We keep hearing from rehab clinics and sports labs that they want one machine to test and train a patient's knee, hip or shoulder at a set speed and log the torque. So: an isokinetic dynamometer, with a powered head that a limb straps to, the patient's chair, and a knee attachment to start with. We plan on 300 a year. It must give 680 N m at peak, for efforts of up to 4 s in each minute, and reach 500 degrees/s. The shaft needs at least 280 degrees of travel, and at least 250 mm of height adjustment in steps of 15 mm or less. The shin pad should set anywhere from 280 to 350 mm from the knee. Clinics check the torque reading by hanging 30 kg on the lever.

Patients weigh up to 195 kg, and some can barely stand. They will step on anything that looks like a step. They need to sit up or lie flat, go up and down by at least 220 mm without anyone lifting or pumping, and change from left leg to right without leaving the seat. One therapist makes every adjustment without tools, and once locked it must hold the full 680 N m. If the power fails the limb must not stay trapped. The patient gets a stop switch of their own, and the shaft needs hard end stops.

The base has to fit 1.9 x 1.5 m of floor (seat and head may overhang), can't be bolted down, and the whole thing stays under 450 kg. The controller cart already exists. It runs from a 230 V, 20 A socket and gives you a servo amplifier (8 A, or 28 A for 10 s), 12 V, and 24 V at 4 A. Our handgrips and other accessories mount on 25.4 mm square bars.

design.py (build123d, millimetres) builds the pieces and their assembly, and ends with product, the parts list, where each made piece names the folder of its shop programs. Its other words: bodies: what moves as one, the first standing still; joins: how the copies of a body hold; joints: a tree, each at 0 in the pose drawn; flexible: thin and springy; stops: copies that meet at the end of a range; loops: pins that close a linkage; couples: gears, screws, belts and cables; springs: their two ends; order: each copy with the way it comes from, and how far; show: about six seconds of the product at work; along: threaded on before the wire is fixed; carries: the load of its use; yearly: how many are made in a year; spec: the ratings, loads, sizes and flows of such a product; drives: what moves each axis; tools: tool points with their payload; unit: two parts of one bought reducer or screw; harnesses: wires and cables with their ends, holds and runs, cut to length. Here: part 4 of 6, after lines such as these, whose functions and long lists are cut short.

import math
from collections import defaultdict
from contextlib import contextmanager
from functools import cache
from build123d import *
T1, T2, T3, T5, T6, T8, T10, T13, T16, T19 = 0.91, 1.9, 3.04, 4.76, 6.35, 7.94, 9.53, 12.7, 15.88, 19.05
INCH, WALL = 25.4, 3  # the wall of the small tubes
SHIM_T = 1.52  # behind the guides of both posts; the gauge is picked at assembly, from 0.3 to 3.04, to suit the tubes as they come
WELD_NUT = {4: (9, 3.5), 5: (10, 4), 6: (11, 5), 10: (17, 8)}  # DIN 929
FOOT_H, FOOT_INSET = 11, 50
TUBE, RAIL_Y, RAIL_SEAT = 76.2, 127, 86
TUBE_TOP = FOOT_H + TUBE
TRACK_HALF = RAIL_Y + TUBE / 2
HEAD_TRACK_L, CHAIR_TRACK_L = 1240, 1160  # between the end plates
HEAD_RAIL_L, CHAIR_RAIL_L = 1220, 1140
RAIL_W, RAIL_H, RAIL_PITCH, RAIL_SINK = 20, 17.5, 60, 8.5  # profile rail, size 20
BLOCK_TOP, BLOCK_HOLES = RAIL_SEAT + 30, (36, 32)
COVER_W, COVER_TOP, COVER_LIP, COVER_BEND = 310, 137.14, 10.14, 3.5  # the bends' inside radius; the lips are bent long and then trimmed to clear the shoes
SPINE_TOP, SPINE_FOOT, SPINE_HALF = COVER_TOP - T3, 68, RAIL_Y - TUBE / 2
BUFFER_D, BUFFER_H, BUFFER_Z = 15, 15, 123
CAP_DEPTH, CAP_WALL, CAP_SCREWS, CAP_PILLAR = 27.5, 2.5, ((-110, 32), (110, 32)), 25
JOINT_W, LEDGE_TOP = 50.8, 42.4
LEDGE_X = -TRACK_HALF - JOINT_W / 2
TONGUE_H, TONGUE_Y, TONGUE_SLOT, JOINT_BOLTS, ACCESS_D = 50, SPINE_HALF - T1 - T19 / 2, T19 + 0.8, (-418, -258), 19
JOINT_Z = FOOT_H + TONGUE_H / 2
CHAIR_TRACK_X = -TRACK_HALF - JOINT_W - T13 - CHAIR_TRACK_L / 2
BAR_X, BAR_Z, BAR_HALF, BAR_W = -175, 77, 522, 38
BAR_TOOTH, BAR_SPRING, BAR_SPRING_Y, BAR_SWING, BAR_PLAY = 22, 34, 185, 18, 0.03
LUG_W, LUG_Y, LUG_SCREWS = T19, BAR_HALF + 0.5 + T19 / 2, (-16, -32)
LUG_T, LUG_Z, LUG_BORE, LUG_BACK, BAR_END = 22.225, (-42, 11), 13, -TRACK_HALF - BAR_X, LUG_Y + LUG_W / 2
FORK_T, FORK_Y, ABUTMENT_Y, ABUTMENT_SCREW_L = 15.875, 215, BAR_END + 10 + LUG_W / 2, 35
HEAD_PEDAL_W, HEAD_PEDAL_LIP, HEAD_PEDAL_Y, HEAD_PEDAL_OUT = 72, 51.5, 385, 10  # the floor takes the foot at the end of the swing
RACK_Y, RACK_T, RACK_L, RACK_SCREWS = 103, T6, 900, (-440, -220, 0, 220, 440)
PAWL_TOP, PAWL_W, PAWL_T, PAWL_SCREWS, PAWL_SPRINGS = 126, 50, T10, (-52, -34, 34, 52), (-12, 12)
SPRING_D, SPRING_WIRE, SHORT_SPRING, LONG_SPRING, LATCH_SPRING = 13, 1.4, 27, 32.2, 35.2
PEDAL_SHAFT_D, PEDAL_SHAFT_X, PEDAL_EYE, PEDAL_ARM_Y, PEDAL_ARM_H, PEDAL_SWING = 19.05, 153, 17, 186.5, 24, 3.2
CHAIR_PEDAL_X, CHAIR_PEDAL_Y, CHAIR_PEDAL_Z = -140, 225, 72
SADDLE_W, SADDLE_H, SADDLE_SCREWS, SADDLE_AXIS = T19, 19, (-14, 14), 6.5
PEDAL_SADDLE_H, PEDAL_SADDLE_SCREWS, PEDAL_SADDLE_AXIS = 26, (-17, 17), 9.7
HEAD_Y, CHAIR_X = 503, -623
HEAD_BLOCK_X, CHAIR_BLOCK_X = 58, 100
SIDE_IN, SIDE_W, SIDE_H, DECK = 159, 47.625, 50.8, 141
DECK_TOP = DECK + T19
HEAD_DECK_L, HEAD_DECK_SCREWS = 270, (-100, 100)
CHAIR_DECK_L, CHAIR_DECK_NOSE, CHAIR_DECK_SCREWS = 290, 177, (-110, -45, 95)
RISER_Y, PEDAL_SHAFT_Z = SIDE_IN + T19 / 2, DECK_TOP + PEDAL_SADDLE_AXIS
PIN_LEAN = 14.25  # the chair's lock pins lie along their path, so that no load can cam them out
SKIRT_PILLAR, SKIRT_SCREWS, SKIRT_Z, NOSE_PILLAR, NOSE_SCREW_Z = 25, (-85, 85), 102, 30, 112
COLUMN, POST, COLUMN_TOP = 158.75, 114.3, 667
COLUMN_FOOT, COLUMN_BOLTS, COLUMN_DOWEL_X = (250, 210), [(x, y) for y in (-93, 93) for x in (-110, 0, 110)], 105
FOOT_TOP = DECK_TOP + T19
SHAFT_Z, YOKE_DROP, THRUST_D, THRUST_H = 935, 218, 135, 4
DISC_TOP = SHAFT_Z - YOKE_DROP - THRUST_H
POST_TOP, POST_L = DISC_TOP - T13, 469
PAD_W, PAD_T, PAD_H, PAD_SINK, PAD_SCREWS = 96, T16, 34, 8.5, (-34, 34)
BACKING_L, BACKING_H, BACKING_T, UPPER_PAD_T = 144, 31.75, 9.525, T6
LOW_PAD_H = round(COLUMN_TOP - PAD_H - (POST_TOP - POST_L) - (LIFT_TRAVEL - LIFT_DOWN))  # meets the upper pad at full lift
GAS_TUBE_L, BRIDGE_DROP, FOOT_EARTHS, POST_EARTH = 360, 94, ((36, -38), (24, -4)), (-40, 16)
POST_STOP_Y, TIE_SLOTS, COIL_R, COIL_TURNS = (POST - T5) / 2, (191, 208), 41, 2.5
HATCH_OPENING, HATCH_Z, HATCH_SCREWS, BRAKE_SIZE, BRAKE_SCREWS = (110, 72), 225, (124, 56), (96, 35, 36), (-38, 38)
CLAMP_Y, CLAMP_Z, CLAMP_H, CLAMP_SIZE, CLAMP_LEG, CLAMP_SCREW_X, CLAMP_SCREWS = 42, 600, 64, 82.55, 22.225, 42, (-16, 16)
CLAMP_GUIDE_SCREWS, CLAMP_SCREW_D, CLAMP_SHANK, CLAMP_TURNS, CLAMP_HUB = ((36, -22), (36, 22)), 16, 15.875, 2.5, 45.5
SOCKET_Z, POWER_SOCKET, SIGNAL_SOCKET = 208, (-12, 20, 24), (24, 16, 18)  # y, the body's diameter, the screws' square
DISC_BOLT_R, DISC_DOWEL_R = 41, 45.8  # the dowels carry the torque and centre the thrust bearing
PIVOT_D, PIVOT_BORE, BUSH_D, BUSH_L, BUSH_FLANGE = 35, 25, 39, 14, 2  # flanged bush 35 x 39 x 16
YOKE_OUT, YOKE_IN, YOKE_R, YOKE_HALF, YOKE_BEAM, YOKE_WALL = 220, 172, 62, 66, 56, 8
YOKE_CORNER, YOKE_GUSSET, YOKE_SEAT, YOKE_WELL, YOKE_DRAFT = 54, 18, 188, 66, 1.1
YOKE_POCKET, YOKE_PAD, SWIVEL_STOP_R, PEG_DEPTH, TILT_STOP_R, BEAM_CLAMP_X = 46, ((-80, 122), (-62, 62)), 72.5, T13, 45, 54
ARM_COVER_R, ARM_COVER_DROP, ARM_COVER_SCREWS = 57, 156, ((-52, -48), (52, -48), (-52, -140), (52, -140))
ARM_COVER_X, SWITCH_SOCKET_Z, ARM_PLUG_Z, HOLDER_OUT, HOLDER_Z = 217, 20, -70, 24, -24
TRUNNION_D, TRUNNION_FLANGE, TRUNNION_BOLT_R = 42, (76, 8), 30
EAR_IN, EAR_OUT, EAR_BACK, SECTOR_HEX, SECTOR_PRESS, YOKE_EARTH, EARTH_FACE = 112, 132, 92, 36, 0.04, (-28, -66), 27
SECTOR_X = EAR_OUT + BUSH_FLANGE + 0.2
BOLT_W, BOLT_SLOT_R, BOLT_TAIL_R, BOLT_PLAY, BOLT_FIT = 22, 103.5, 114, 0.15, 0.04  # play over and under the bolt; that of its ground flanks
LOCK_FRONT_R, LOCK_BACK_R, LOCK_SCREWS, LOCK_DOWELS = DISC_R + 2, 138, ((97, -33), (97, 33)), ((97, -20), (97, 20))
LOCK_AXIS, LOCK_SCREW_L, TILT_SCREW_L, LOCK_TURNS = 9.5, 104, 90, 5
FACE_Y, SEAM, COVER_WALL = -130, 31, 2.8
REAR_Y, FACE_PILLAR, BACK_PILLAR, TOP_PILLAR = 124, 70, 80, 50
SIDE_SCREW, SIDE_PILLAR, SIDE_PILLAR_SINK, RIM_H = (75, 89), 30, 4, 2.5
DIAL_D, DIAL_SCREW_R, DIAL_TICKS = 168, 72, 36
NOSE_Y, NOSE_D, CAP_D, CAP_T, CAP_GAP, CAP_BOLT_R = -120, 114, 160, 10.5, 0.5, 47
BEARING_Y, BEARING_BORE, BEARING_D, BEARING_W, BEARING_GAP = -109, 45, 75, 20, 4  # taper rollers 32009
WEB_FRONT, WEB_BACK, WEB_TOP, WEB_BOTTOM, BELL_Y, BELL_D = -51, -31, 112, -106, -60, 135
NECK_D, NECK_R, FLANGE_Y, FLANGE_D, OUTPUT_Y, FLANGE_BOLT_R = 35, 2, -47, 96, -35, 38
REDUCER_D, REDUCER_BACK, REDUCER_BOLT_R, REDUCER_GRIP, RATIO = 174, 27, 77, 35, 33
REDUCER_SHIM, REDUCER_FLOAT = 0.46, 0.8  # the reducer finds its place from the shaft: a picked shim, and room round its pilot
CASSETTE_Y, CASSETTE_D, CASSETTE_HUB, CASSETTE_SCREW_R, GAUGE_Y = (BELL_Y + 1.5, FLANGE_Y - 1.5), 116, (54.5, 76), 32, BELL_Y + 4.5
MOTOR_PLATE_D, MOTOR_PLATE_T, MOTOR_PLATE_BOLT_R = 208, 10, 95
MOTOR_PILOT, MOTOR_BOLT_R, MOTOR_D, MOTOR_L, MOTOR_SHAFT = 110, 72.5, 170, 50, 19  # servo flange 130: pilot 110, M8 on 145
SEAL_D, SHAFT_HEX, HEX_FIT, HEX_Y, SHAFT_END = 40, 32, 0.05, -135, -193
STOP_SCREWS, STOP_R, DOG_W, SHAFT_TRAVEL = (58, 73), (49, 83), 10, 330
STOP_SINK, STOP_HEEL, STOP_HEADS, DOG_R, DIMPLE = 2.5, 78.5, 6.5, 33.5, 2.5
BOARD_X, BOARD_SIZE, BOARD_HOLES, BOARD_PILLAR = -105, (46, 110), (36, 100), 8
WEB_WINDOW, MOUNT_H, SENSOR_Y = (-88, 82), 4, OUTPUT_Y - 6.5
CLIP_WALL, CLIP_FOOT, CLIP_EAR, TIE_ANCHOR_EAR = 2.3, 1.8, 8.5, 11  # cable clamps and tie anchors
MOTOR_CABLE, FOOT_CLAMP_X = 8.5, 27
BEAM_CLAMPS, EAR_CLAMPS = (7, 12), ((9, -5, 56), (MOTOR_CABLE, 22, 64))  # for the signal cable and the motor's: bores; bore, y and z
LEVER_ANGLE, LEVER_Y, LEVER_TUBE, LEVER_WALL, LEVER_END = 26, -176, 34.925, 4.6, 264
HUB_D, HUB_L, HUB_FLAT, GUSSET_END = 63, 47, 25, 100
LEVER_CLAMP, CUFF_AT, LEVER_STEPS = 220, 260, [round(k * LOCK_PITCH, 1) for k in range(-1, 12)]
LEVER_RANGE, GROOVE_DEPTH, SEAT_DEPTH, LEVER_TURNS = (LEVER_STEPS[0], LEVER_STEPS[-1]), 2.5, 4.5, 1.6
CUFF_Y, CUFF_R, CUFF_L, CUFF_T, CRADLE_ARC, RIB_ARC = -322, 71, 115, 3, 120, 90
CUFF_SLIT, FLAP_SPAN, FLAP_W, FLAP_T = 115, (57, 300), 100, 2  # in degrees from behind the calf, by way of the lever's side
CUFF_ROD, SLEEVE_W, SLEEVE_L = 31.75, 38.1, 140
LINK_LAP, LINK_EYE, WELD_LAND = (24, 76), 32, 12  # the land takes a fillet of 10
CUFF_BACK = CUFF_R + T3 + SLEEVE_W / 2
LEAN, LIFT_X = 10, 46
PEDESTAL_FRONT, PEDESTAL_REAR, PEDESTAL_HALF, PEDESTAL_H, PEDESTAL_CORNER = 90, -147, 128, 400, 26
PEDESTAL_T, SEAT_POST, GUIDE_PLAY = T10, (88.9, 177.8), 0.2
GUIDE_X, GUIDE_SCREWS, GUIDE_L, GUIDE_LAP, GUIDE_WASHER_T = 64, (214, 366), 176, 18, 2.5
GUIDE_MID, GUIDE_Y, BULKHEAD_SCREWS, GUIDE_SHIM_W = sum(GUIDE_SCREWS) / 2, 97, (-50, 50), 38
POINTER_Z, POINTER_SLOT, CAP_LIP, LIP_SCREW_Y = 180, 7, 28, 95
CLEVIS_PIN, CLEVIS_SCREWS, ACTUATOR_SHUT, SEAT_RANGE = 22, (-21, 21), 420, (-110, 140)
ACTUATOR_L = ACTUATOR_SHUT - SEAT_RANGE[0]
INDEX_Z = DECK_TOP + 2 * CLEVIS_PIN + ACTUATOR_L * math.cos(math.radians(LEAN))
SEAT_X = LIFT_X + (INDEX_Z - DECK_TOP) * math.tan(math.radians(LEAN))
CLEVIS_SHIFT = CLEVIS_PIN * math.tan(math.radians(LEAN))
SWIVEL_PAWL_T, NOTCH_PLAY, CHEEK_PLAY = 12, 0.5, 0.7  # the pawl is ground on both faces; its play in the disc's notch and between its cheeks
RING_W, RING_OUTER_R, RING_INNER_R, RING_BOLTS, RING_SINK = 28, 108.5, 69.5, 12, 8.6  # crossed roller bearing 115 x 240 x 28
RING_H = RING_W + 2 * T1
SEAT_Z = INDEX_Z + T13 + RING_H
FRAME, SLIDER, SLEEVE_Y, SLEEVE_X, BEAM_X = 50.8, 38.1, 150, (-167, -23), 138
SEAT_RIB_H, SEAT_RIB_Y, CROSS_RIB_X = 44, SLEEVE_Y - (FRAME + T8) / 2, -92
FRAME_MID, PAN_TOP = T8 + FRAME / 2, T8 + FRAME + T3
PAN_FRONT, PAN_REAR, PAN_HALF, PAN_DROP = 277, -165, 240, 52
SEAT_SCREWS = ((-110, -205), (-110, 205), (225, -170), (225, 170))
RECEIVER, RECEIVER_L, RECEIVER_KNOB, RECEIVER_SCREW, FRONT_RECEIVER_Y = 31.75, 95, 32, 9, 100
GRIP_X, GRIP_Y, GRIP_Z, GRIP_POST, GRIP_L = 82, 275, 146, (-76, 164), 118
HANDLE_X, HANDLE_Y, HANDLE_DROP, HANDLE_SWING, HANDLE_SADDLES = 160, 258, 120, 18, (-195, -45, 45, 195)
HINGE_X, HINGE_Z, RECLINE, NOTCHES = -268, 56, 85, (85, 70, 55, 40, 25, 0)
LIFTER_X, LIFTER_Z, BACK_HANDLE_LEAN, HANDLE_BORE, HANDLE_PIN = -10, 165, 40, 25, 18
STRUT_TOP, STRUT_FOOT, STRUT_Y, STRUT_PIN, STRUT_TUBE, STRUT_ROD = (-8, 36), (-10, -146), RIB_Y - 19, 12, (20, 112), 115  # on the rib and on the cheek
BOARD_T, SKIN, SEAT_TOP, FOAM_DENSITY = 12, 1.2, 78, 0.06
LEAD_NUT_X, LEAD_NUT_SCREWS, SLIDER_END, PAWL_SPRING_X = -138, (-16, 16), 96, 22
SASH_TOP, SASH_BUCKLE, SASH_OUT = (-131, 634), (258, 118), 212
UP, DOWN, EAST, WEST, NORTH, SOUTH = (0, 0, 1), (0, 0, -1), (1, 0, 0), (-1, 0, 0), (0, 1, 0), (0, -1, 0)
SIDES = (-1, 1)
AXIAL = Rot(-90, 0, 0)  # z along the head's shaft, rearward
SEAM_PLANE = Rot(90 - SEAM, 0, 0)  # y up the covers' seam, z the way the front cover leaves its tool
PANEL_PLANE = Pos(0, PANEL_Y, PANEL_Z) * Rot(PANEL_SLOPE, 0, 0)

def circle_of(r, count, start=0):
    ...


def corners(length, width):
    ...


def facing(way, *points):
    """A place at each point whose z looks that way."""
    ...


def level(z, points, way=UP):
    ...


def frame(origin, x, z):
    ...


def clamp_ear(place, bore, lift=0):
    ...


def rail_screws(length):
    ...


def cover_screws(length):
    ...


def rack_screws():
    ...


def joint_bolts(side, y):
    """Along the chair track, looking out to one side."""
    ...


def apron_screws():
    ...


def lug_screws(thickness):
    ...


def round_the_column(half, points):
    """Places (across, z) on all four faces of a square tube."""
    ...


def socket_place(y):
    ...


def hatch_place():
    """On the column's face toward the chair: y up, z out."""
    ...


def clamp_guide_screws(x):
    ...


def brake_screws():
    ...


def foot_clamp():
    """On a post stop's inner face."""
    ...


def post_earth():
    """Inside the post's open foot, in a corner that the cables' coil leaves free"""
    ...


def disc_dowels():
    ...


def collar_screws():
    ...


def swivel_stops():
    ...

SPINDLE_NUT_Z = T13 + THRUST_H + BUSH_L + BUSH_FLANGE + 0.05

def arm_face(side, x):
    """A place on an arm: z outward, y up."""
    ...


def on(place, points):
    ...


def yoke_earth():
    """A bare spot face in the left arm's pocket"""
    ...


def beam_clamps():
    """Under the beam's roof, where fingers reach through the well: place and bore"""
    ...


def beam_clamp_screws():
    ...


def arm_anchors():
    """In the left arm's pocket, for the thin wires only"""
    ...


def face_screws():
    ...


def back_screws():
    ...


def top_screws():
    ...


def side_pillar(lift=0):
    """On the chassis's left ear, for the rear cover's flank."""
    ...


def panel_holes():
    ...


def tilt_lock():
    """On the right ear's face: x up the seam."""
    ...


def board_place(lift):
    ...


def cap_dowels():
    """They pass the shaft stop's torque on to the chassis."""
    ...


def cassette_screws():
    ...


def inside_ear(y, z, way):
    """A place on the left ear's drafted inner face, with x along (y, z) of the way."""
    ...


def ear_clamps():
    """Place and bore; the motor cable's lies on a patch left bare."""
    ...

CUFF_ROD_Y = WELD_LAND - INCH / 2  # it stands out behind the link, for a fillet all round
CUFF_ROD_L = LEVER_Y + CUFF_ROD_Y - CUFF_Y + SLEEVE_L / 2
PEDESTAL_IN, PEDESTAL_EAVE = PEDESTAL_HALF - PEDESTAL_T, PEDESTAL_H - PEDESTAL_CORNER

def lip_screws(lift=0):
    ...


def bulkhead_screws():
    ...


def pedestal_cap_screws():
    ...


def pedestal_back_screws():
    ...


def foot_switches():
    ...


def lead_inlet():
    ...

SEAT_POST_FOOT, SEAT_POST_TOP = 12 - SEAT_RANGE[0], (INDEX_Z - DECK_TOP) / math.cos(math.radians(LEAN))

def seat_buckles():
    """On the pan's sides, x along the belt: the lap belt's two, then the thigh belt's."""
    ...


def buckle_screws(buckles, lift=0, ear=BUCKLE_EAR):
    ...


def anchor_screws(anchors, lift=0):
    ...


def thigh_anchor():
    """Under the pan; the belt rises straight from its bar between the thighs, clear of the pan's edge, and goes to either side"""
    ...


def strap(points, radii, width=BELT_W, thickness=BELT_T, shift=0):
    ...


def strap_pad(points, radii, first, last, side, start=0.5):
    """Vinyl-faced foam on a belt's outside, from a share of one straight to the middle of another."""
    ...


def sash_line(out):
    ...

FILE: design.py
def make_inner_sash_pad():
    return strap_pad(*sash_line(SASH_OUT), 0, 3, -1, 0.66)


def make_outer_sash():
    return strap(*sash_line(SASH_OUT + 12))


def make_outer_sash_pad():
    return strap_pad(*sash_line(SASH_OUT + 12), 0, 3, -1, 0.66)


# Where each copy lies, what it moves with, what joins it and when it is put in

AT, BODIES, JOINS, ORDER = defaultdict(list), defaultdict(list), [], []
BENCHES = [ORDER]


def rounded(vector):
    return [round(c, 4) + 0.0 for c in vector]


def spot(place, x=0, y=0, z=0):
    return rounded((place * Pos(x, y, z)).position)


def heading(place, way):
    return rounded((place * Pos(*way)).position - place.position)


def copies(piece, body, places):
    names = []
    for place in places if isinstance(places, list) else [places]:
        AT[piece].append(place)
        names.append(f"{piece}-{len(AT[piece])}")
    BODIES[body] += names
    return names


def place_of(name):
    piece, _, number = name.rpartition("-")
    return AT[piece][int(number) - 1]


def put(piece, body, places, way=UP, travel=40, unit=(), **how):
    """Copies and their steps; way is the side they come from, in the piece's own axes; unit: the other parts of a bought unit."""
    names, steps = copies(piece, body, places), defaultdict(list)
    for name in names:
        steps[tuple(heading(place_of(name), way))].append(name)
    for side, batch in steps.items():
        BENCHES[-1].append({"put": batch + list(unit), **(how or {"from": list(side), "travel": travel})})
    return names


def screws(kind, m, length, body, places, sunk=0, reach=0, **how):
    return put(f"{kind} screw M{m}x{length}", body, [place * Pos(0, 0, -sunk) for place in places], travel=length + sunk + reach + 2, **how)


def join(kind, these, those):
    """Joins two lists of copies in turn; the shorter one's are shared out evenly."""
    count = max(len(these), len(those))
    JOINS.extend([these[k * len(these) // count], those[k * len(those) // count], kind] for k in range(count))
    return these


@contextmanager
def bench(name, way=UP, travel=150, **how):
    """What is put together aside and goes in as one."""
    BENCHES.append([])
    yield
    steps = BENCHES.pop()
    BENCHES[-1] += [{"group": name, "steps": steps}, {"put": ["@" + name], **(how or {"from": list(way), "travel": travel})}]


def within(place, places):
    return [place * other for other in places]


def weld_nuts(m, body, holes_at, wall, carriers, **how):
    """On the far side of a wall, behind its holes."""
    join("weld", put(f"Weld nut M{m}", body, [hole * Pos(0, 0, -wall) * Rot(180, 0, 0) for hole in holes_at], **{"travel": 12, **how}), carriers)


HEAD_TRACK, CHAIR_TRACK = Rot(0, 0, 90), Pos(CHAIR_TRACK_X, 0, 0)
LOCK_BAR = Pos(BAR_X, 0, BAR_Z)
STAND, HEAD = Pos(0, HEAD_Y, 0), Pos(0, HEAD_Y, SHAFT_Z)
DRIVE, LEVER = HEAD * AXIAL, HEAD * Pos(0, LEVER_Y, 0) * Rot(0, 180 - LEVER_ANGLE, 0)
SHAFT = HEAD * Rot(0, 180 - LEVER_ANGLE, 0) * AXIAL
NOSE = HEAD * frame((0, NOSE_Y, 0), EAST, SOUTH)
SWIVEL_LOCK, TILT_LOCK = HEAD * frame((0, 0, -YOKE_DROP), EAST, DOWN), HEAD * tilt_lock()
LEFT_COVER, RIGHT_COVER = (HEAD * arm_face(side, ARM_COVER_X) for side in SIDES)
CHAIR = Pos(CHAIR_X, 0, 0)
PEDESTAL = CHAIR * Pos(LIFT_X, 0, DECK_TOP) * Rot(0, LEAN, 0)
ACTUATOR_FOOT = CHAIR * Pos(LIFT_X + CLEVIS_SHIFT, 0, DECK_TOP + CLEVIS_PIN) * Rot(0, LEAN, 0)
SEAT = CHAIR * Pos(SEAT_X, 0, SEAT_Z)
HANDLE, HINGE = SEAT * Pos(HANDLE_X, 0, -SADDLE_AXIS), SEAT * Pos(HINGE_X, 0, HINGE_Z)
BACK = HINGE * Rot(0, RECLINE - 90, 0)
LIFTER = BACK * Pos(LIFTER_X, 0, LIFTER_Z) * Rot(0, -BACK_HANDLE_LEAN, 0)
HANDS = dict(zip(SIDES, ("right", "left")))


def track_ends(track, length):
    return [track * arm_face(end, length / 2) for end in SIDES]


def weld_track(kind, track, length, tubes, feet, rack=0, front="End plate"):
    join("weld", put(f"{kind} nut strip", "base", on(track, [(0, side * RAIL_Y, TUBE_TOP - T5) for side in SIDES]), WEST, length), tubes)  # at its ends
    for end in feet:
        weld_nuts(10, "base", within(track, level(FOOT_H, [(end * (length / 2 - FOOT_INSET), side * RAIL_Y) for side in SIDES], DOWN)), T5, tubes, path=[heading(track, (end * 70, 0, 0))])
    spine = join("weld", put(f"{kind} track spine", "base", track, travel=80), tubes)
    weld_nuts(4, "base", within(track, level(SPINE_TOP - rack, cover_screws(length))), T3, spine)
    if rack:
        weld_nuts(5, "base", within(track, level(SPINE_TOP - rack, rack_screws())), T3, spine)
    for plate, place in zip(("End plate", front), track_ends(track, length)):
        join("weld", put(plate, "base", place), tubes + spine)


def fit_track(kind, track, length, rail, feet, carriage, at, spread):
    """Feet, buffers, and the rails with their blocks."""
    put("Levelling foot", "base", on(track, [(end * (length / 2 - FOOT_INSET), side * RAIL_Y) for end in feet for side in SIDES]), DOWN)
    for side in SIDES:
        seat = track * Pos(0, side * RAIL_Y, RAIL_SEAT)
        blocks = copies(f"{kind} rail block", carriage, on(seat, [(at + end * spread, 0) for end in SIDES]))
        put(f"{kind} rail", "base", seat, travel=60, unit=blocks)
        covered = [hole for hole in rail_screws(rail) if abs(hole[0] - at) < spread + RAIL_PITCH]
        screws("Cap", 5, 20, "base", within(seat, level(RAIL_H, [hole for hole in rail_screws(rail) if hole not in covered])), RAIL_SINK)
        screws("Cap", 5, 20, "base", within(seat, level(RAIL_H, covered)), RAIL_SINK)
        BENCHES[-1][-1]["aside"] = {block: heading(track, (-2 * (spread + RAIL_PITCH), 0, 0)) for block in blocks}
    put("Buffer", "base", [end * place for end in track_ends(track, length) for place in level(0, [(side * RAIL_Y, BUFFER_Z) for side in SIDES], DOWN)], travel=10)


def lay_tracks():
    with bench("head track"):
        tubes = put("Head track tube", "base", HEAD_TRACK * Pos(0, -RAIL_Y, 0)) + put("Lock tube", "base", HEAD_TRACK * Pos(0, RAIL_Y, 0))
        for side in SIDES:
            weld_nuts(6, "base", facing(WEST, *[(-TRACK_HALF, side * LUG_Y, BAR_Z + z) for z in LUG_SCREWS]), T5, tubes[1:], path=[[0, side * 110, 0]])
        weld_track("Head", HEAD_TRACK, HEAD_TRACK_L, tubes, SIDES)
        for tongue in put("Joint tongue", "base", [Pos(0, side * TONGUE_Y, JOINT_Z) for side in SIDES], DOWN, 60):
            join("weld", [tongue], tubes)
        join("weld", put("Spring ledge", "base", [Pos(LEDGE_X, side * BAR_SPRING_Y, LEDGE_TOP) for side in SIDES], WEST), tubes[1:])
        join("weld", put("Lock abutment", "base", on(LOCK_BAR, [(0, side * ABUTMENT_Y) for side in SIDES]), WEST), tubes[1:])
        fit_track("Head", HEAD_TRACK, HEAD_TRACK_L, HEAD_RAIL_L, SIDES, "head carriage", HEAD_Y, HEAD_BLOCK_X)
    put("Joint shim", "base", [Pos(0, side * (SPINE_HALF - T1 / 2), JOINT_Z) for side in SIDES], travel=50)
    with bench("chair track"):
        tubes = put("Right chair tube", "base", CHAIR_TRACK * Pos(0, -RAIL_Y, 0)) + put("Left chair tube", "base", CHAIR_TRACK * Pos(0, RAIL_Y, 0))
        weld_track("Chair", CHAIR_TRACK, CHAIR_TRACK_L, tubes, [-1], RACK_T, "Joint plate")
        fit_track("Chair", CHAIR_TRACK, CHAIR_TRACK_L, CHAIR_RAIL_L, [-1], "chair carriage", CHAIR_X - CHAIR_TRACK_X, CHAIR_BLOCK_X)
    for side, tube in zip(SIDES, tubes):
        screws("Cap", 12, 25, "base", within(CHAIR_TRACK, joint_bolts(side, SPINE_HALF + T5)), reach=TUBE)
        join("snap", put("Access plug", "base", within(CHAIR_TRACK, joint_bolts(side, TRACK_HALF)), travel=12), [tube])


def fit_pedals(name, body, places, carriers):
    pedals = join("weld", put(name, body, places, NORTH, 80), carriers)
    join("glue", put(f"{name} tread", body, [place * Pos(0, 0, T3) for place in places], NORTH, 90), pedals)


def fit_head_lock():
    lugs, forks = (on(LOCK_BAR, [(0, side * y) for side in SIDES]) for y in (LUG_Y, FORK_Y))
    with bench("head lock bar", travel=120):
        strip = put("Lock strip", "head pedals", LOCK_BAR * Rot(0, 0, 180))
        join("weld", put("Lock shaft", "head pedals", LOCK_BAR * AXIAL, EAST), strip)  # in short stitches, above and below in turn, and none at the forks
        fit_pedals("Head pedal", "head pedals", [LOCK_BAR * Pos(-HEAD_PEDAL_OUT, side * HEAD_PEDAL_Y, -T5 / 2 - HEAD_PEDAL_LIP) * Rot(0, 0, 90) for side in SIDES], strip)
        for side, lug in zip(SIDES, lugs):
            put("Lock lug", "base", lug, (0, side, 0))
        put("Lock fork", "base", forks, EAST)
    screws("Cap", 6, 30, "base", [lug * place for lug in lugs for place in lug_screws(LUG_T)], 6)
    screws("Cap", 6, 16, "base", [fork * place for fork in forks for place in lug_screws(FORK_T)], 6)
    screws("Set", 10, ABUTMENT_SCREW_L, "base", [LOCK_BAR * frame((0, side * (BAR_END + BAR_PLAY + ABUTMENT_SCREW_L), 0), EAST, (0, side, 0)) for side in SIDES])
    put("Abutment nut", "base", [LOCK_BAR * frame((0, side * (ABUTMENT_Y + LUG_W / 2), 0), UP, (0, side, 0)) for side in SIDES], travel=15)
    seats = [(BAR_X - BAR_SPRING, side * BAR_SPRING_Y) for side in SIDES]
    put("Long spring", "base", level(LEDGE_TOP, seats), WEST)
    put("Spring bolt", "base", level(LEDGE_TOP + 40, seats), travel=60)


def fit_carriage_side(name, body, carriage, piece, place, spread, tooth=False):
    """A side bar or riser with its two shoes, screwed onto the rail blocks."""
    shoes = on(carriage, [(end * spread, RAIL_Y, BLOCK_TOP) for end in SIDES])
    with bench(name, travel=70):
        side = put(piece, body, place)
        join("weld", put("Shoe", body, shoes, SOUTH), side)
        if tooth:
            join("weld", put("Lock tooth", body, LOCK_BAR * Pos(-BAR_TOOTH, HEAD_Y, T5 / 2), DOWN), side)
    screws("Cap", 5, 10, body, [shoe * hole for shoe in shoes for hole in level(T10, corners(*BLOCK_HOLES))], 5)


def fit_carriages():
    for k, turn in enumerate((90, -90), 1):
        fit_carriage_side(f"head carriage side {k}", "head carriage", STAND * Rot(0, 0, turn), "Side bar", STAND * Rot(0, 0, turn), HEAD_BLOCK_X, tooth=turn > 0)
    for side in SIDES:
        turned_round = CHAIR * Rot(0, 0, 90 - 90 * side)
        fit_carriage_side(f"chair carriage side {(side + 3) // 2}", "chair carriage", turned_round, "Riser", CHAIR * Pos(0, side * RISER_Y, 0), CHAIR_BLOCK_X)
        put("Short spring", "chair carriage", on(CHAIR, [(x, side * RISER_Y, PAWL_TOP - T6 - SHORT_SPRING) for x in PAWL_SPRINGS]))
        with bench(f"chair pawl {(side + 3) // 2}"):
            pawl = put("Left pawl" if side > 0 else "Right pawl", "chair pedals", turned_round * Pos(0, 0, PAWL_TOP))
            join("press", put("Dowel 8x20", "chair pedals", CHAIR * Pos(0, side * RACK_Y, SPINE_TOP - RACK_T / 2) * Rot(0, -PIN_LEAN, 0) * Pos(0, 0, -18)), pawl)
            put("Buffer", "chair pedals", CHAIR * Pos(0, side * RISER_Y, PAWL_TOP))
        put("Left rack" if side > 0 else "Right rack", "base", CHAIR_TRACK * Pos(0, 0, SPINE_TOP - RACK_T / 2) * Rot(90 - 90 * side, 0, 0), path=[heading(Rot(0, -PIN_LEAN, 0), (0, 0, 40))])
    screws("Sunk", 5, 16, "base", within(CHAIR_TRACK, level(SPINE_TOP, rack_screws())))
    for kind, track, length, screw in (("Head", HEAD_TRACK, HEAD_TRACK_L, 10), ("Chair", CHAIR_TRACK, CHAIR_TRACK_L, 16)):
        put(f"{kind} track cover", "base", track)
        screws("Button", 4, screw, "base", within(track, level(COVER_TOP, cover_screws(length))))
    screws("Button", 4, 10, "base", within(CHAIR_TRACK, apron_screws()))
    for end in track_ends(HEAD_TRACK, HEAD_TRACK_L + 2 * T13):
        put(f"Pillar M5x{CAP_PILLAR}", "base", on(end, CAP_SCREWS))
        put("End cap", "base", end)
        screws("Button", 5, 10, "base", within(end, level(CAP_DEPTH, CAP_SCREWS)))
    put("Head deck", "head carriage", STAND * Pos(0, 0, DECK))
    screws("Sunk", 10, 35, "head carriage", within(STAND, level(DECK_TOP, [(side * (SIDE_IN + SIDE_W / 2), y) for side in SIDES for y in HEAD_DECK_SCREWS])))
    for side, pin, sunk in zip(SIDES, ("Dowel 8x24", "Diamond pin"), (14, 0)):
        join("press", put(pin, "head carriage", STAND * Pos(side * COLUMN_DOWEL_X, 0, DECK_TOP - sunk)), ["Head deck-1"])


def fit_column():
    turns = [Rot(0, 0, turn) for turn in range(0, 360, 90)]
    with bench("column", travel=60):
        foot = put("Column foot", "head carriage", STAND * Pos(0, 0, DECK_TOP))
        join("weld", put("Post stop", "head carriage", on(STAND, [(0, side * POST_STOP_Y) for side in SIDES])), foot)
        join("weld", put("Column", "head carriage", STAND, travel=70), foot)
    screws("Cap", 10, 25, "head carriage", within(STAND, level(FOOT_TOP, COLUMN_BOLTS)), 10)
    put("Earth stud", "head carriage", [STAND * Pos(*at, FOOT_TOP) for at in FOOT_EARTHS])
    bridge = STAND * Pos(0, 0, POST_TOP - BRIDGE_DROP)
    put("Gas spring rod", "head carriage", STAND * Pos(0, 0, FOOT_TOP), travel=520, unit=copies("Gas spring tube", "head post", bridge * Pos(0, 0, -T13)))
    foot = STAND * Pos(0, 0, POST_TOP - POST_L)
    with bench("head post", travel=440):
        post = put("Head post", "head post", foot)
        join("weld", put("Post bridge", "head post", bridge, travel=120), post)
        join("weld", put("Post plug", "head post", STAND * Pos(0, 0, POST_TOP)), post)
        put("Earth stud", "head post", foot * post_earth(), path=[[-12, 0, 0], [0, 0, -40]])
        put("Lower shim", "head post", [foot * turn * frame((POST / 2, 0, 0), NORTH, EAST) for turn in turns])
        put("Lower pad", "head post", [foot * turn * Pos(POST / 2 + SHIM_T, 0, 0) for turn in turns], EAST)
        seats = within(foot, round_the_column(POST / 2 + SHIM_T + PAD_T - PAD_SINK, [(0, LOW_PAD_H / 2 + z) for z in PAD_SCREWS]))
        put("Pad washer", "head post", seats, travel=12)
        screws("Cap", 6, 16, "head post", [seat * Pos(0, 0, 1.6) for seat in seats], reach=PAD_SINK)
    screws("Cap", 8, 20, "head post", [bridge], reach=BRIDGE_DROP)
    put("Clamp guide", "head carriage", STAND * Pos(COLUMN / 2 - T5, 0, 0), travel=110)  # held in pliers until the shank is through it
    seat = STAND * frame((POST / 2, CLAMP_Y, CLAMP_Z), DOWN, EAST)
    with bench("lift clamp", EAST, 90):
        put("Clamp block", "head carriage", STAND * Pos(COLUMN / 2 + CLAMP_LEG, COLUMN / 2 + CLAMP_LEG, CLAMP_Z) * Rot(0, 0, 180))
        screw = put("Clamp screw", "lift lever", seat, DOWN, 50)
    put("Clamp nut plate", "head carriage", STAND * Pos(CLAMP_SCREW_X, COLUMN / 2 - T5, CLAMP_Z), travel=110)  # held in pliers until its screws bite
    screws("Cap", 10, 30, "head carriage", within(STAND, facing(NORTH, *[(CLAMP_SCREW_X, COLUMN / 2 + CLAMP_LEG, CLAMP_Z + z) for z in CLAMP_SCREWS])), 10)
    screws("Black cap", 8, 30, "head carriage", within(STAND, clamp_guide_screws(COLUMN / 2 + CLAMP_LEG)), 8)
    mouths = [STAND * turn * Pos(COLUMN / 2 - T5, 0, COLUMN_TOP) for turn in turns]
    put("Pad backing", "head carriage", mouths, travel=80)
    put("Pad shim", "head carriage", [mouth * frame((-BACKING_T, 0, -PAD_H / 2), SOUTH, WEST) for mouth in mouths], NORTH, 80)
    put("Upper pad", "head carriage", [mouth * Pos(-BACKING_T - SHIM_T, 0, 0) for mouth in mouths], travel=80)
    screws("Sunk", 5, 20, "head carriage", within(STAND, round_the_column(COLUMN / 2, [(y, COLUMN_TOP - PAD_H / 2) for y in PAD_SCREWS])))
    put("Column collar", "head carriage", STAND * Pos(0, 0, COLUMN_TOP))
    screws("Sunk", 4, 12, "head carriage", within(STAND, level(COLUMN_TOP + T3, collar_screws())))
    join("glue", put("Lift lever", "lift lever", seat * Pos(0, 0, CLAMP_HUB)), screw)  # thread locker
    with bench("swivel disc", travel=30):
        disc = put("Swivel disc", "head post", STAND * Pos(0, 0, POST_TOP))
        join("press", put("Spindle", "head post", STAND * Pos(0, 0, POST_TOP), DOWN, 60), disc)
        join("press", put("Dowel 6x16", "head post", within(STAND, level(DISC_TOP - PEG_DEPTH, swivel_stops()))), disc)
        join("press", put("Dowel 8x24", "head post", within(STAND, level(DISC_TOP - 22, disc_dowels()))), disc)
    screws("Cap", 8, 20, "head post", within(STAND, level(DISC_TOP - 1, circle_of(DISC_BOLT_R, 4))), 8)
    put("Thrust race", "head post", STAND * Pos(0, 0, DISC_TOP - 1), travel=50, unit=copies("Thrust washer", "yoke", HEAD * Pos(0, 0, -YOKE_DROP)))


def fit_clamp(piece, body, place, bore, **how):
    put(piece, body, place, travel=12, **how)
    screws("Button", 5, 10, body, [clamp_ear(place, bore, CLIP_FOOT)])


def close_column():
    """Once the cables are in."""
    fit_clamp("Screen clamp", "head carriage", STAND * Pos(0, POST_STOP_Y, 0) * foot_clamp(), MOTOR_CABLE)
    for kind, (y, _, square) in (("Power", POWER_SOCKET), ("Signal", SIGNAL_SOCKET)):
        socket = STAND * socket_place(y)
        put(f"{kind} socket", "head carriage", socket)
        screws("Button", 3, 6, "head carriage", within(socket, level(2, corners(square, square))))
        put(f"{kind} plug", "head carriage", socket * Pos(0, 0, 5))
    hatch = STAND * hatch_place()
    with bench("hatch", WEST, 45):
        put("Hatch", "head carriage", hatch)
        put("Dynamic brake", "head carriage", hatch * Pos(0, SOCKET_Z - HATCH_Z, 0), DOWN)
        screws("Button", 4, 6, "head carriage", within(hatch, brake_screws()))
    screws("Button", 4, 6, "head carriage", within(hatch, level(T2, corners(*HATCH_SCREWS))))


def fit_lock(kind, lock, body, piece, length):
    button = lock * frame((BOLT_SLOT_R, 0, LOCK_AXIS), NORTH, EAST)
    with bench(f"{kind} lock", heading(lock, UP), 50):
        case = put("Lock body", body, lock)
        join("press", put("Dowel 8x24", body, within(lock, level(13, LOCK_DOWELS, DOWN))), case)
        screw = put(piece, f"{kind} knob", button, travel=45)
        join("glue", put("Lock knob", f"{kind} knob", button * Pos(0, 0, length - 18)), screw)  # thread locker
        put("Lock bolt", f"{kind} bolt", lock * Pos(0, 0, BOLT_PLAY), DOWN)
    screws("Cap", 8, 25, body, within(lock, level(T19, LOCK_SCREWS)), 8)


def fit_yoke():
    with bench("yoke", travel=60):
        yoke = put("Yoke", "yoke", HEAD)
        join("press", put("Pivot bush", "yoke", HEAD * Pos(0, 0, BUSH_L - YOKE_DROP), travel=70), yoke)
        join("press", put("Dowel 6x16", "yoke", SWIVEL_LOCK * Pos(SWIVEL_STOP_R, 0, -PEG_DEPTH)), yoke)
        put("Tie anchor", "yoke", within(HEAD, arm_anchors()))
        screws("Button", 4, 8, "yoke", [HEAD * place * Pos(-TIE_ANCHOR_EAR, 0, CLIP_FOOT) for place in arm_anchors()])
        put("Earth stud", "yoke", HEAD * yoke_earth())
        fit_lock("swivel", SWIVEL_LOCK, "yoke", "Lock screw", LOCK_SCREW_L)
    put("Spindle nut", "head post", STAND * Pos(0, 0, POST_TOP + SPINDLE_NUT_Z), travel=60)


def fit_drive():
    chassis = put("Chassis", "head", HEAD)
    join("press", put("Pivot bush", "head", [HEAD * arm_face(side, EAR_OUT) for side in SIDES]), chassis)
    join("glue", put("Dowel 8x30", "head", TILT_LOCK * Pos(TILT_STOP_R, 0, -16)), chassis)  # retaining compound: a press fit could crack the iron
    join("glue", put("Tie mount", "head", within(HEAD, [frame((0, WEB_FRONT, 96), UP, SOUTH), inside_ear(2, 92, (-1, 0))])), chassis)
    put("Reducer shim", "head", DRIVE * Pos(0, 0, WEB_BACK - REDUCER_SHIM), travel=130)
    with bench("gauged shaft on its reducer", NORTH, 290):
        shaft = put("Output shaft", "shaft", SHAFT)
        join("glue", put("Gauge bridge", "shaft", SHAFT * Pos(0, 0, FLANGE_Y - 12.5), in_place="wound"), shaft)
        join("glue", put("Magnet ring", "shaft", SHAFT * Pos(0, 0, FLANGE_Y + 1.5)), shaft)
        put("Reducer case", "head", DRIVE, unit=copies("Reducer output", "shaft", SHAFT) + copies("Reducer input", "rotor", DRIVE))
        screws("Cap", 8, 16, "shaft", within(SHAFT, level(FLANGE_Y, circle_of(FLANGE_BOLT_R, 8), DOWN)), 8)
        put("Cassette case", "head", DRIVE, DOWN, 150, unit=copies("Cassette hub", "shaft", SHAFT))
        screws("Cap", 3, 16, "shaft", within(SHAFT, level(CASSETTE_Y[0], cassette_screws(), DOWN)), 3)
    rear, front = DRIVE * Pos(0, 0, BEARING_Y + 2 * BEARING_W + BEARING_GAP) * Rot(180, 0, 0), DRIVE * Pos(0, 0, BEARING_Y)
    put("Bearing cup", "head", rear, UP, 130, unit=copies("Bearing cone", "shaft", rear))
    put("Cup spacer", "head", front * Pos(0, 0, BEARING_W), DOWN, 110)
    put("Bearing cup", "head", front, DOWN, 110, unit=copies("Bearing cone", "shaft", front))
    put("Bearing nut", "shaft", front * Rot(180, 0, 0), travel=90)
    with bench("bearing cap", SOUTH, 80):
        cap = put("Bearing cap", "head", NOSE)
        join("press", put("Shaft seal", "head", NOSE * Pos(0, 0, CAP_T - 7.5)), cap)
        join("press", put("Dowel 8x20", "head", on(NOSE * Pos(0, 0, CAP_T - 20), cap_dowels())), cap)
    screws("Cap", 6, 16, "head", within(NOSE, level(CAP_T, circle_of(CAP_BOLT_R, 6, 30))), 6)
    screws("Cap", 8, 50, "head", within(DRIVE, level(REDUCER_BACK, circle_of(REDUCER_BOLT_R, 8, 22.5))), REDUCER_BACK - WEB_BACK - REDUCER_GRIP)  # once the bearings have centred the reducer
    screws("Set", 6, 20, "head", within(HEAD, level(4 - CASSETTE_D / 2 - 20, [(0, GAUGE_Y)], DOWN)), reach=12)
    plate, motor = DRIVE * Pos(0, 0, REDUCER_BACK), DRIVE * Pos(0, 0, REDUCER_BACK + MOTOR_PLATE_T)
    with bench("motor on its plate", NORTH, 110):
        put("Motor plate", "head", plate)
        put("Motor stator", "head", motor, travel=60, unit=copies("Motor rotor", "rotor", motor) + copies("Motor encoder", "head", motor * Pos(0, 0, MOTOR_L)))
        screws("Sunk", 8, 20, "head", within(plate, level(0, circle_of(MOTOR_BOLT_R, 4, 45), DOWN)))
    screws("Cap", 6, 20, "head", on(motor, circle_of(MOTOR_PLATE_BOLT_R, 6)))
    join("glue", put("Angle sensor", "head", HEAD * Pos(0, SENSOR_Y, 53), travel=70), chassis)  # thread locker
    put(f"Pillar M3x{BOARD_PILLAR}", "head", on(HEAD * board_place(0), corners(*BOARD_HOLES)))
    put("Head board", "head", HEAD * board_place(BOARD_PILLAR), WEST, 70)
    screws("Button", 3, 6, "head", on(HEAD * board_place(BOARD_PILLAR + 1.6), corners(*BOARD_HOLES)))
    for length, places in ((FACE_PILLAR, face_screws()), (BACK_PILLAR, back_screws()), (TOP_PILLAR, top_screws())):
        put(f"Pillar M5x{length}", "head", [HEAD * place * Pos(0, 0, -COVER_WALL - length) for place in places], travel=15)
    put(f"Pillar M5x{SIDE_PILLAR}", "head", within(HEAD, side_pillar()), travel=15)
    fit_lock("tilt", TILT_LOCK, "head", "Tilt screw", TILT_SCREW_L)


def fit_trunnion(side):
    trunnion = put("Trunnion", "yoke", HEAD * arm_face(side, 0), travel=115)
    join("press", put("Dowel 8x20", "yoke", on(HEAD * arm_face(side, YOKE_SEAT - 12), circle_of(TRUNNION_BOLT_R, 2, 30)), travel=50), trunnion)
    screws("Cap", 8, 20, "yoke", on(HEAD * arm_face(side, YOKE_SEAT + TRUNNION_FLANGE[1]), circle_of(TRUNNION_BOLT_R, 6)))
    return trunnion


def fit_cable_clamps():
    """Between beam and ear both thick cables hang free, and share the tilt's twist over their whole length."""
    for (place, bore), screw in zip(beam_clamps(), within(HEAD, beam_clamp_screws())):
        ear = HEAD * clamp_ear(place, bore, CLIP_FOOT)
        by_the_well = [[BEAM_CLAMP_X / 2, 0, 0], [BEAM_CLAMP_X / 2, -place.position.Y, 0], [0, 0, 28], [0, 120, 0]]
        put(f"Cable clamp {bore}", "yoke", HEAD * place, path=[[0, 0, -2], *by_the_well])
        screws("Sunk", 5, 16, "yoke", [screw])
        put("Clamp nut", "yoke", ear, path=[heading(ear, (0, 0, 8)), *by_the_well])
    for piece, (place, bore) in zip((f"Cable clamp {EAR_CLAMPS[0][0]}", "Screen clamp"), ear_clamps()):
        fit_clamp(piece, "head", HEAD * place, bore, path=[heading(place, (0, 0, 6)), [0, 0, 80]])

def fit_head():
    trunnion = fit_trunnion(1)
    join("press", put("Tilt sector", "yoke", HEAD * arm_face(1, SECTOR_X), DOWN), trunnion)  # drawn on by a bolt through the trunnion
    with bench("head drive", path=[[-20, 0, 0], [0, 0, 250]]):  # it hangs on the right trunnion while the left one goes in
        fit_drive()
    fit_trunnion(-1)
    fit_cable_clamps()
    panel = HEAD * PANEL_PLANE
    with bench("front cover", path=[[0, -15, 0], heading(SEAM_PLANE, (0, 0, 42)), [0, -220, 0]]):
        put("Front cover", "head", HEAD * SEAM_PLANE)
        put("Button panel", "head", panel)
        put("Push button", "head", within(panel, level(1.21, panel_holes()[:3])))
        put("Stop button", "head", within(panel, level(1.21, panel_holes()[3:])))
        put("Button nut", "head", within(panel, level(-COVER_WALL, panel_holes(), DOWN)), travel=22)
    put("Rear cover", "head", HEAD * SEAM_PLANE, path=[heading(SEAM_PLANE, (0, 0, -6)), [0, 230, 0]])
    screws("Button", 5, 10, "head", within(HEAD, face_screws() + back_screws() + top_screws() + side_pillar(SIDE_PILLAR + COVER_WALL + 0.6)))
    dial = NOSE * Pos(0, 0, CAP_T)
    put("Dial", "head", dial, travel=70)
    screws("Button", 4, 12, "head", within(dial, level(T3, circle_of(DIAL_SCREW_R, 3, 60))))
    put("Shaft stop", "head", dial * Pos(0, 0, -STOP_SINK))
    screws("Cap", 8, 20, "head", within(dial, level(T19 - STOP_SINK, [(r, 0) for r in STOP_SCREWS])), STOP_HEADS)
    join("snap", put("Well plug", "yoke", HEAD * Pos(0, 0, YOKE_BEAM - YOKE_DROP), travel=13), ["Yoke-1"])
    socket = LEFT_COVER * Pos(0, SWITCH_SOCKET_Z, 0)
    with bench("left arm cover", WEST, 40):
        put("Left arm cover", "yoke", LEFT_COVER)
        put("Switch socket", "yoke", socket * Pos(0, 0, T2))
        put("Switch nut", "yoke", socket * Rot(180, 0, 0))
    put("Right arm cover", "yoke", RIGHT_COVER)
    join("snap", put("Arm plug", "yoke", RIGHT_COVER * Pos(0, ARM_PLUG_Z, T2)), ["Right arm cover-1"])
    holder = HEAD * Pos(-ARM_COVER_X - T2, -ARM_COVER_SCREWS[0][0], HOLDER_Z) * Rot(0, 0, 180)
    put("Switch holder", "yoke", holder, EAST)
    seats = [LEFT_COVER * Pos(*ARM_COVER_SCREWS[0], 2 * T2)] + within(LEFT_COVER, level(T2, ARM_COVER_SCREWS[1:])) + within(RIGHT_COVER, level(T2, ARM_COVER_SCREWS))
    screws("Button", 4, 12, "yoke", seats)
    join("rests", put("Hand switch", "yoke", holder * Pos(HOLDER_OUT, 0, 0), travel=70), ["Switch holder-1"])
    put("Switch plug", "yoke", socket * Pos(0, 0, T2 + 3))


def fit_attachment():
    put("Stop dog", "shaft", SHAFT * Pos(0, 0, HEX_Y - T13), DOWN, 60)
    screws("Set", 6, 20, "shaft", within(SHAFT, facing(SOUTH, (0, -DOG_R, HEX_Y - T13 / 2))))
    hub_y = HEX_Y - T13 - HUB_L
    with bench("lever", SOUTH, 60):
        hub = put("Lever hub", "shaft", SHAFT * Pos(0, 0, hub_y))
        tube = join("weld", put("Lever tube", "shaft", LEVER), hub)
        for gusset in put("Lever gusset", "shaft", [LEVER * Rot(0, 0, turn) for turn in (0, 180)], EAST):
            join("weld", [gusset], hub + tube)
        join("weld", put("Lever boss", "shaft", LEVER * frame((-LEVER_TUBE / 2, 0, LEVER_CLAMP), UP, WEST)), tube)
    put("Shaft knob", "shaft", SHAFT * Pos(0, 0, hub_y) * Rot(180, 0, 0))
    rod = LEVER * frame((CUFF_BACK, CUFF_ROD_Y, CUFF_AT), EAST, SOUTH)
    with bench("lever bar", heading(LEVER, UP), 220):
        bar = put("Lever bar", "lever bar", LEVER)
        link = join("weld", put("Drop link", "lever bar", LEVER * Pos(0, -(INCH + T19) / 2, CUFF_AT), SOUTH), bar)
        join("weld", put("Cuff rod", "lever bar", rod), link)
    put("Lever knob", "lever knob", LEVER * frame((SEAT_DEPTH - INCH / 2 - 25, 0, LEVER_CLAMP), UP, WEST))
    cuff = LEVER * Pos(0, CUFF_Y - LEVER_Y, CUFF_AT)
    with bench("cuff", SOUTH, 230):
        sleeve = put("Cuff sleeve", "lever bar", rod * Pos(0, 0, WELD_LAND + T19))
        cradle = join("weld", put("Calf cradle", "lever bar", cuff, WEST), sleeve)
        for rib in put("Cradle rib", "lever bar", on(cuff, [(0, 0, side * (SLEEVE_W + T6) / 2) for side in SIDES]), EAST, 70):
            join("weld", [rib], sleeve + cradle)
        join("glue", put("Shin pad", "lever bar", cuff * Rot(0, 0, CUFF_SLIT - 180), travel=140), cradle)
        band = join("glue", put("Cuff", "lever bar", cuff * Rot(0, 0, CUFF_SLIT - 180), in_place="wound"), cradle)
        join("sew", put("Hook flap", "lever bar", cuff * Rot(0, 0, sum(FLAP_SPAN) / 2), in_place="wound"), band)  # sewn on while both lie flat
    put("Cuff washer", "lever bar", rod * Pos(0, 0, CUFF_ROD_L))
    put("Lever knob", "lever bar", rod * Pos(0, 0, CUFF_ROD_L + T3))  # a second one, which sets the cuff's angle by hand


def fit_pedestal():
    lift, disc = heading(PEDESTAL, UP), CHAIR * Pos(SEAT_X, 0, INDEX_Z)
    clevises = [CHAIR * Pos(LIFT_X + CLEVIS_SHIFT, 0, DECK_TOP), disc * Pos(-CLEVIS_SHIFT, 0, 0) * Rot(180, 0, 0)]
    with bench("pedestal", travel=40):
        deck = put("Chair deck", "chair carriage", CHAIR * Pos(0, 0, DECK))
        sides = [put(piece, "chair carriage", PEDESTAL * Pos(0, side * (PEDESTAL_IN + PEDESTAL_T / 2), 0))[0] for side, piece in zip(SIDES, ("Scale side", "Pedestal side"))]
        join("weld", sides, deck)
        join("weld", put("Bulkhead", "chair carriage", PEDESTAL, WEST, 80), sides)
        join("weld", put("Pedestal front", "chair carriage", PEDESTAL, UP, 400), sides + deck)
        join("glue", put("Tie mount", "chair carriage", CHAIR * Pos(LIFT_X - 62, 50, DECK_TOP), WEST, 150), deck)
        with bench("actuator", lift, 440):
            put("Actuator housing", "chair carriage", ACTUATOR_FOOT, unit=copies("Actuator rod", "seat post", ACTUATOR_FOOT * Pos(0, 0, ACTUATOR_L)))
            for body, place in zip(("chair carriage", "seat post"), clevises):
                pin = Pos(spot(place, z=CLEVIS_PIN))
                put("Clevis", body, place, DOWN)
                screws("Cap", 10, 70, body, within(pin, facing(NORTH, (0, 28, 0))))
                put("Clevis nut", body, within(pin, facing(SOUTH, (0, -28, 0))))
        screws("Sunk", 6, 25, "chair carriage", within(clevises[0], level(-T19, [(0, y) for y in CLEVIS_SCREWS], DOWN)))
        middle = PEDESTAL * Pos(0, 0, GUIDE_MID)
        put("Guide shim", "chair carriage", [middle * frame((T5 - PEDESTAL_FRONT, side * GUIDE_Y, 0), UP, WEST) for side in SIDES], EAST, 220)
        for end in SIDES:
            path = [heading(PEDESTAL, (-end * 30, 0, 0)), heading(PEDESTAL, (0, 0, 220))]
            put("Guide shim", "chair carriage", [middle * frame((end * GUIDE_X, side * PEDESTAL_IN, 0), UP, (0, -side, 0)) for side in SIDES], path=path)
            put("Corner guide", "chair carriage", [middle * Rot(flip, 0, 90 - 90 * end) for flip in (0, 180)], path=path)
        heads = within(PEDESTAL, [place for side in SIDES for place in facing((0, side, 0), *[(end * GUIDE_X, side * PEDESTAL_HALF, z) for end in SIDES for z in GUIDE_SCREWS])])
        put("Guide washer", "chair carriage", heads, travel=10)
        screws("Button", 10, 40, "chair carriage", [head * Pos(0, 0, GUIDE_WASHER_T) for head in heads])
        screws("Cap", 6, 20, "chair carriage", within(PEDESTAL, bulkhead_screws()))
        put("Pedestal cap", "chair carriage", PEDESTAL, travel=220)
        screws("Button", 4, 12, "chair carriage", within(PEDESTAL, pedestal_cap_screws()))
        screws("Button", 4, 6, "chair carriage", within(PEDESTAL, lip_screws(T2)))
        with bench("seat post", lift, 480):
            post = put("Seat post", "seat post", PEDESTAL)
            join("weld", put("Seat post frame", "seat post", PEDESTAL * Pos(0, 0, SEAT_POST_FOOT), DOWN), post)
            join("weld", put("Index disc", "seat post", disc), post)
        screws("Cap", 6, 16, "seat post", within(clevises[1], level(-T13, [(0, y) for y in CLEVIS_SCREWS], DOWN)), 6)
        put("Pointer", "seat post", within(PEDESTAL, facing(SOUTH, (0, -SEAT_POST[1] / 2 - 40, POINTER_Z))), travel=55)
    screws("Sunk", 8, 30, "chair carriage", within(CHAIR, level(DECK_TOP, [(x, side * RISER_Y) for side in SIDES for x in CHAIR_DECK_SCREWS])))
    fittings = within(CHAIR, foot_switches()) + within(PEDESTAL, lead_inlet())
    with bench("pedestal back", heading(PEDESTAL, WEST), 50):
        cover = put("Pedestal back", "chair carriage", PEDESTAL)
        join("weld", put("Switch shelf", "chair carriage", CHAIR, WEST), cover)
        put("Foot switch", "chair carriage", fittings[:2])
        put("Cord grip", "chair carriage", fittings[2])
        put("Button nut", "chair carriage", [place * Pos(0, 0, -T2) * Rot(180, 0, 0) for place in fittings])
    screws("Button", 4, 12, "chair carriage", within(PEDESTAL, pedestal_back_screws()))
    clip = track_ends(CHAIR_TRACK, CHAIR_TRACK_L + 2 * T13)[0] * Pos(*CAP_SCREWS[0]) * Rot(0, 0, 90)
    put("Lead clip", "base", clip)
    screws("Button", 5, 10, "base", [clip * Pos(0, 0, 2)])
    tail = CHAIR * frame((-CHAIR_DECK_L / 2, RISER_Y, NOSE_SCREW_Z), NORTH, WEST)  # a second clip leads the lift's lead to the floor, so that the left pedal passes over its loop
    put(f"Pillar M5x{NOSE_PILLAR}", "chair carriage", tail)
    put("Lead clip", "chair carriage", tail * Pos(0, 0, NOSE_PILLAR))
    screws("Button", 5, 10, "chair carriage", [tail * Pos(0, 0, NOSE_PILLAR + 2)])


def fit_saddles(piece, body, places, height, holes_at, length):
    put(piece, body, places, travel=height + 6)
    screws("Cap", 6, length, body, [place * hole for place in places for hole in level(height, [(x, 0) for x in holes_at])], 6)


def fit_chair_pedals():
    with bench("chair pedals", travel=120):
        shaft = put("Pedal shaft", "chair pedals", CHAIR * Pos(PEDAL_SHAFT_X, 0, PEDAL_SHAFT_Z) * AXIAL)
        arms = [join("weld", put("Pedal arm", "chair pedals", CHAIR * Pos(0, side * PEDAL_ARM_Y, 0), (0, side, 0)), shaft)[0] for side in SIDES]
        heels = [CHAIR * Pos(CHAIR_PEDAL_X, 0, CHAIR_PEDAL_Z) * Rot(0, 0, 90 - 90 * side) for side in SIDES]
        stubs = join("weld", put("Pedal stub", "chair pedals", heels, DOWN), arms)
        fit_pedals("Pedal", "chair pedals", [heel * Pos(0, CHAIR_PEDAL_Y, 0) for heel in heels], stubs)
    BENCHES[-1][-1] = {"put": ["@chair pedals"], "path": [[0, 0, 2], [60, 0, 120]]}
    screws("Button", 6, 30, "chair pedals", within(CHAIR, level(PAWL_TOP + PEDAL_ARM_H, [(x, side * PEDAL_ARM_Y) for side in SIDES for x in PAWL_SCREWS])))
    fit_saddles("Pedal saddle", "chair carriage", on(CHAIR, [(PEDAL_SHAFT_X, side * RISER_Y, DECK_TOP) for side in SIDES]), PEDAL_SADDLE_H, PEDAL_SADDLE_SCREWS, 30)
    for side, hand in HANDS.items():
        flank = within(CHAIR, facing((0, side, 0), *[(x, side * (SIDE_IN + T19), SKIRT_Z) for x in SKIRT_SCREWS]))
        nose = within(CHAIR, facing(EAST, (CHAIR_DECK_L / 2, side * RISER_Y, NOSE_SCREW_Z)))
        pillars = ((SKIRT_PILLAR, flank), (NOSE_PILLAR, nose))
        for length, places in pillars:
            put(f"Pillar M5x{length}", "chair carriage", places)
        put(f"{hand.title()} skirt", "chair carriage", CHAIR, (0, side, 0), 80)
        screws("Button", 5, 10, "chair carriage", [place * Pos(0, 0, length + T2) for length, places in pillars for place in places])


def fit_cushion(kind, body, place, holes_at, grip, reach=0):
    with bench(f"{kind.lower()} cushion", heading(place, UP), 60):
        board = put(f"{kind} board", body, place)
        join("press", put("Tee nut", body, within(place, level(BOARD_T, holes_at))), board)  # its prongs are driven into the wood
        join("glue", put(f"{kind} foam", body, place), board)
        join("glue", put(f"{kind} skin", body, place, travel=120), board)  # stapled as well
    screws("Button", 6, 16, body, within(place, level(-grip, holes_at, DOWN)), reach=reach)


def fit_seat():
    ring_at = SEAT * Pos(0, 0, T1 - RING_H)
    put("Outer ring shim", "seat post", SEAT * Pos(0, 0, -RING_H))
    put("Slewing ring outer", "seat post", ring_at, unit=copies("Slewing ring inner", "seat", ring_at))
    screws("Cap", 8, 30, "seat post", within(ring_at, level(RING_W, circle_of(RING_OUTER_R, RING_BOLTS))), RING_SINK)
    put("Inner ring shim", "seat", SEAT * Pos(0, 0, -T1))
    flanks = [SEAT * frame((GRIP_X, side * (PAN_HALF + 5), -RECEIVER / 2), DOWN, (0, side, 0)) for side in SIDES]
    fronts = [SEAT * frame((PAN_FRONT, side * FRONT_RECEIVER_Y, -RECEIVER / 2), DOWN, EAST) for side in SIDES]
    with bench("seat frame", travel=200):
        plate = put("Seat plate", "seat", SEAT)
        tubes = join("weld", put("Seat sleeve", "seat", [SEAT * frame((SLEEVE_X[0], side * SLEEVE_Y, FRAME_MID), UP, EAST) for side in SIDES], EAST), plate)
        tubes += join("weld", put("Seat beam", "seat", SEAT * frame((BEAM_X, 12 - PAN_HALF, FRAME_MID), UP, NORTH), EAST), plate)
        ribs = put("Seat rib", "seat", on(SEAT, [(0, side * SEAT_RIB_Y, T8) for side in SIDES]), travel=60)
        for rib, sleeve in zip(ribs, tubes):
            join("weld", [rib], plate + [sleeve, tubes[-1]])
        join("weld", put("Cross rib", "seat", SEAT * Pos(CROSS_RIB_X, 0, T8), travel=60), plate + ribs)
        receivers = join("weld", put("Receiver", "seat", flanks + fronts, EAST), plate)
        weld_nuts(6, "seat", [tube * frame((RECEIVER / 2 - WALL, 0, -z), UP, WEST) for tube in flanks + fronts for z in (RECEIVER_SCREW, RECEIVER_KNOB)], WALL, receivers)
        join("weld", put("Pawl cheek", "seat", on(SEAT, [(0, side * (SWIVEL_PAWL_T + CHEEK_PLAY + T19) / 2) for side in SIDES]), DOWN), plate)
        with bench("seat pan", travel=70):
            pan = put("Seat pan", "seat", SEAT)
            weld_nuts(5, "seat", within(SEAT, buckle_screws(seat_buckles()) + anchor_screws([thigh_anchor()])), T3, pan)
        join("weld", pan, tubes)
        for side, piece, sleeve in zip(SIDES, ("Slide bush", "Floating bush"), tubes):
            rear, front = (SEAT * frame((x, side * SLEEVE_Y, FRAME_MID), UP, way) for x, way in zip(SLEEVE_X, (WEST, EAST)))
            join("snap", put(piece, "seat", rear) + put(piece, "seat", front, path=[[33, 0, 0], [0, side * 59.5, 0], [0, 0, -80]]), [sleeve])
        put("Lead nut", "seat", SEAT * Pos(LEAD_NUT_X, 0, T8), WEST)
        screws("Cap", 6, 20, "seat", within(SEAT, level(0, [(LEAD_NUT_X, y) for y in LEAD_NUT_SCREWS], DOWN)))
        spring = SEAT * Pos(HANDLE_X + PAWL_SPRING_X, 0, 0) * Rot(180, 0, 0)
        screws("Cap", 5, 10, "seat", [spring])
        put("Short spring", "seat", spring)
        with bench("swivel handle", DOWN, 50):
            handle = put("Swivel handle", "swivel handle", HANDLE)
            join("weld", put("Swivel pawl", "swivel handle", HANDLE, DOWN), handle)
            join("glue", put("Handle grip", "swivel handle", within(HANDLE, level(-HANDLE_DROP, [(0, side * HANDLE_Y) for side in SIDES], DOWN)), travel=60), handle)
        fit_saddles("Saddle", "seat", [SEAT * Pos(HANDLE_X, y, 0) * Rot(180, 0, 0) for y in HANDLE_SADDLES], SADDLE_H, SADDLE_SCREWS, 20)
        put("Buckle", "seat", within(SEAT, seat_buckles()), travel=10)
        screws("Button", 5, 12, "seat", within(SEAT, buckle_screws(seat_buckles(), 3)))
    screws("Cap", 8, 20, "seat", within(SEAT, level(T8, circle_of(RING_INNER_R, RING_BOLTS))))
    play = RECEIVER / 2 - WALL - INCH / 2
    for side in SIDES:
        post = SEAT * Pos(GRIP_X, side * GRIP_Y, 0)
        with bench(f"handgrip {(side + 3) // 2}", (0, side, 0), 110):
            upright = put("Grip post", "seat", post * Pos(0, 0, GRIP_POST[0]))
            join("weld", put("Grip stub", "seat", post * frame((0, -side * INCH / 2, play - RECEIVER / 2), EAST, (0, -side, 0))), upright)
            bar = join("weld", put("Grip bar", "seat", post * frame((INCH / 2, 0, GRIP_Z), UP, EAST)), upright)
            join("glue", put("Hand grip", "seat", post * frame((INCH / 2 + GRIP_L, 0, GRIP_Z), UP, EAST), travel=120), bar)
            join("press", put("Tube plug", "seat", [post * Pos(0, 0, GRIP_POST[1]), post * Pos(0, 0, GRIP_POST[0]) * Rot(180, 0, 0)]), upright)
    for tubes, hub in ((flanks, INCH / 2 - play + 12), (fronts, RECEIVER / 2 + WELD_NUT[6][1])):  # those of the empty tubes are screwed home
        put("Receiver knob", "seat", [tube * frame((hub, 0, -RECEIVER_KNOB), UP, EAST) for tube in tubes], travel=14)
    screws("Set", 6, 8, "seat", [tube * frame((INCH / 2 - play + 8, 0, -RECEIVER_SCREW), UP, EAST) for tube in flanks + fronts])  # set once, with thread locker
    fit_cushion("Seat", "seat", SEAT * Pos(0, 0, PAN_TOP), SEAT_SCREWS, T3, 200)


def strut_eyes(side):
    """On the backrest and on its carriage; z looks inward."""
    return [place * frame((x, side * STRUT_Y, z), EAST, (0, -side, 0)) for place, (x, z) in ((BACK, STRUT_TOP), (HINGE, STRUT_FOOT))]
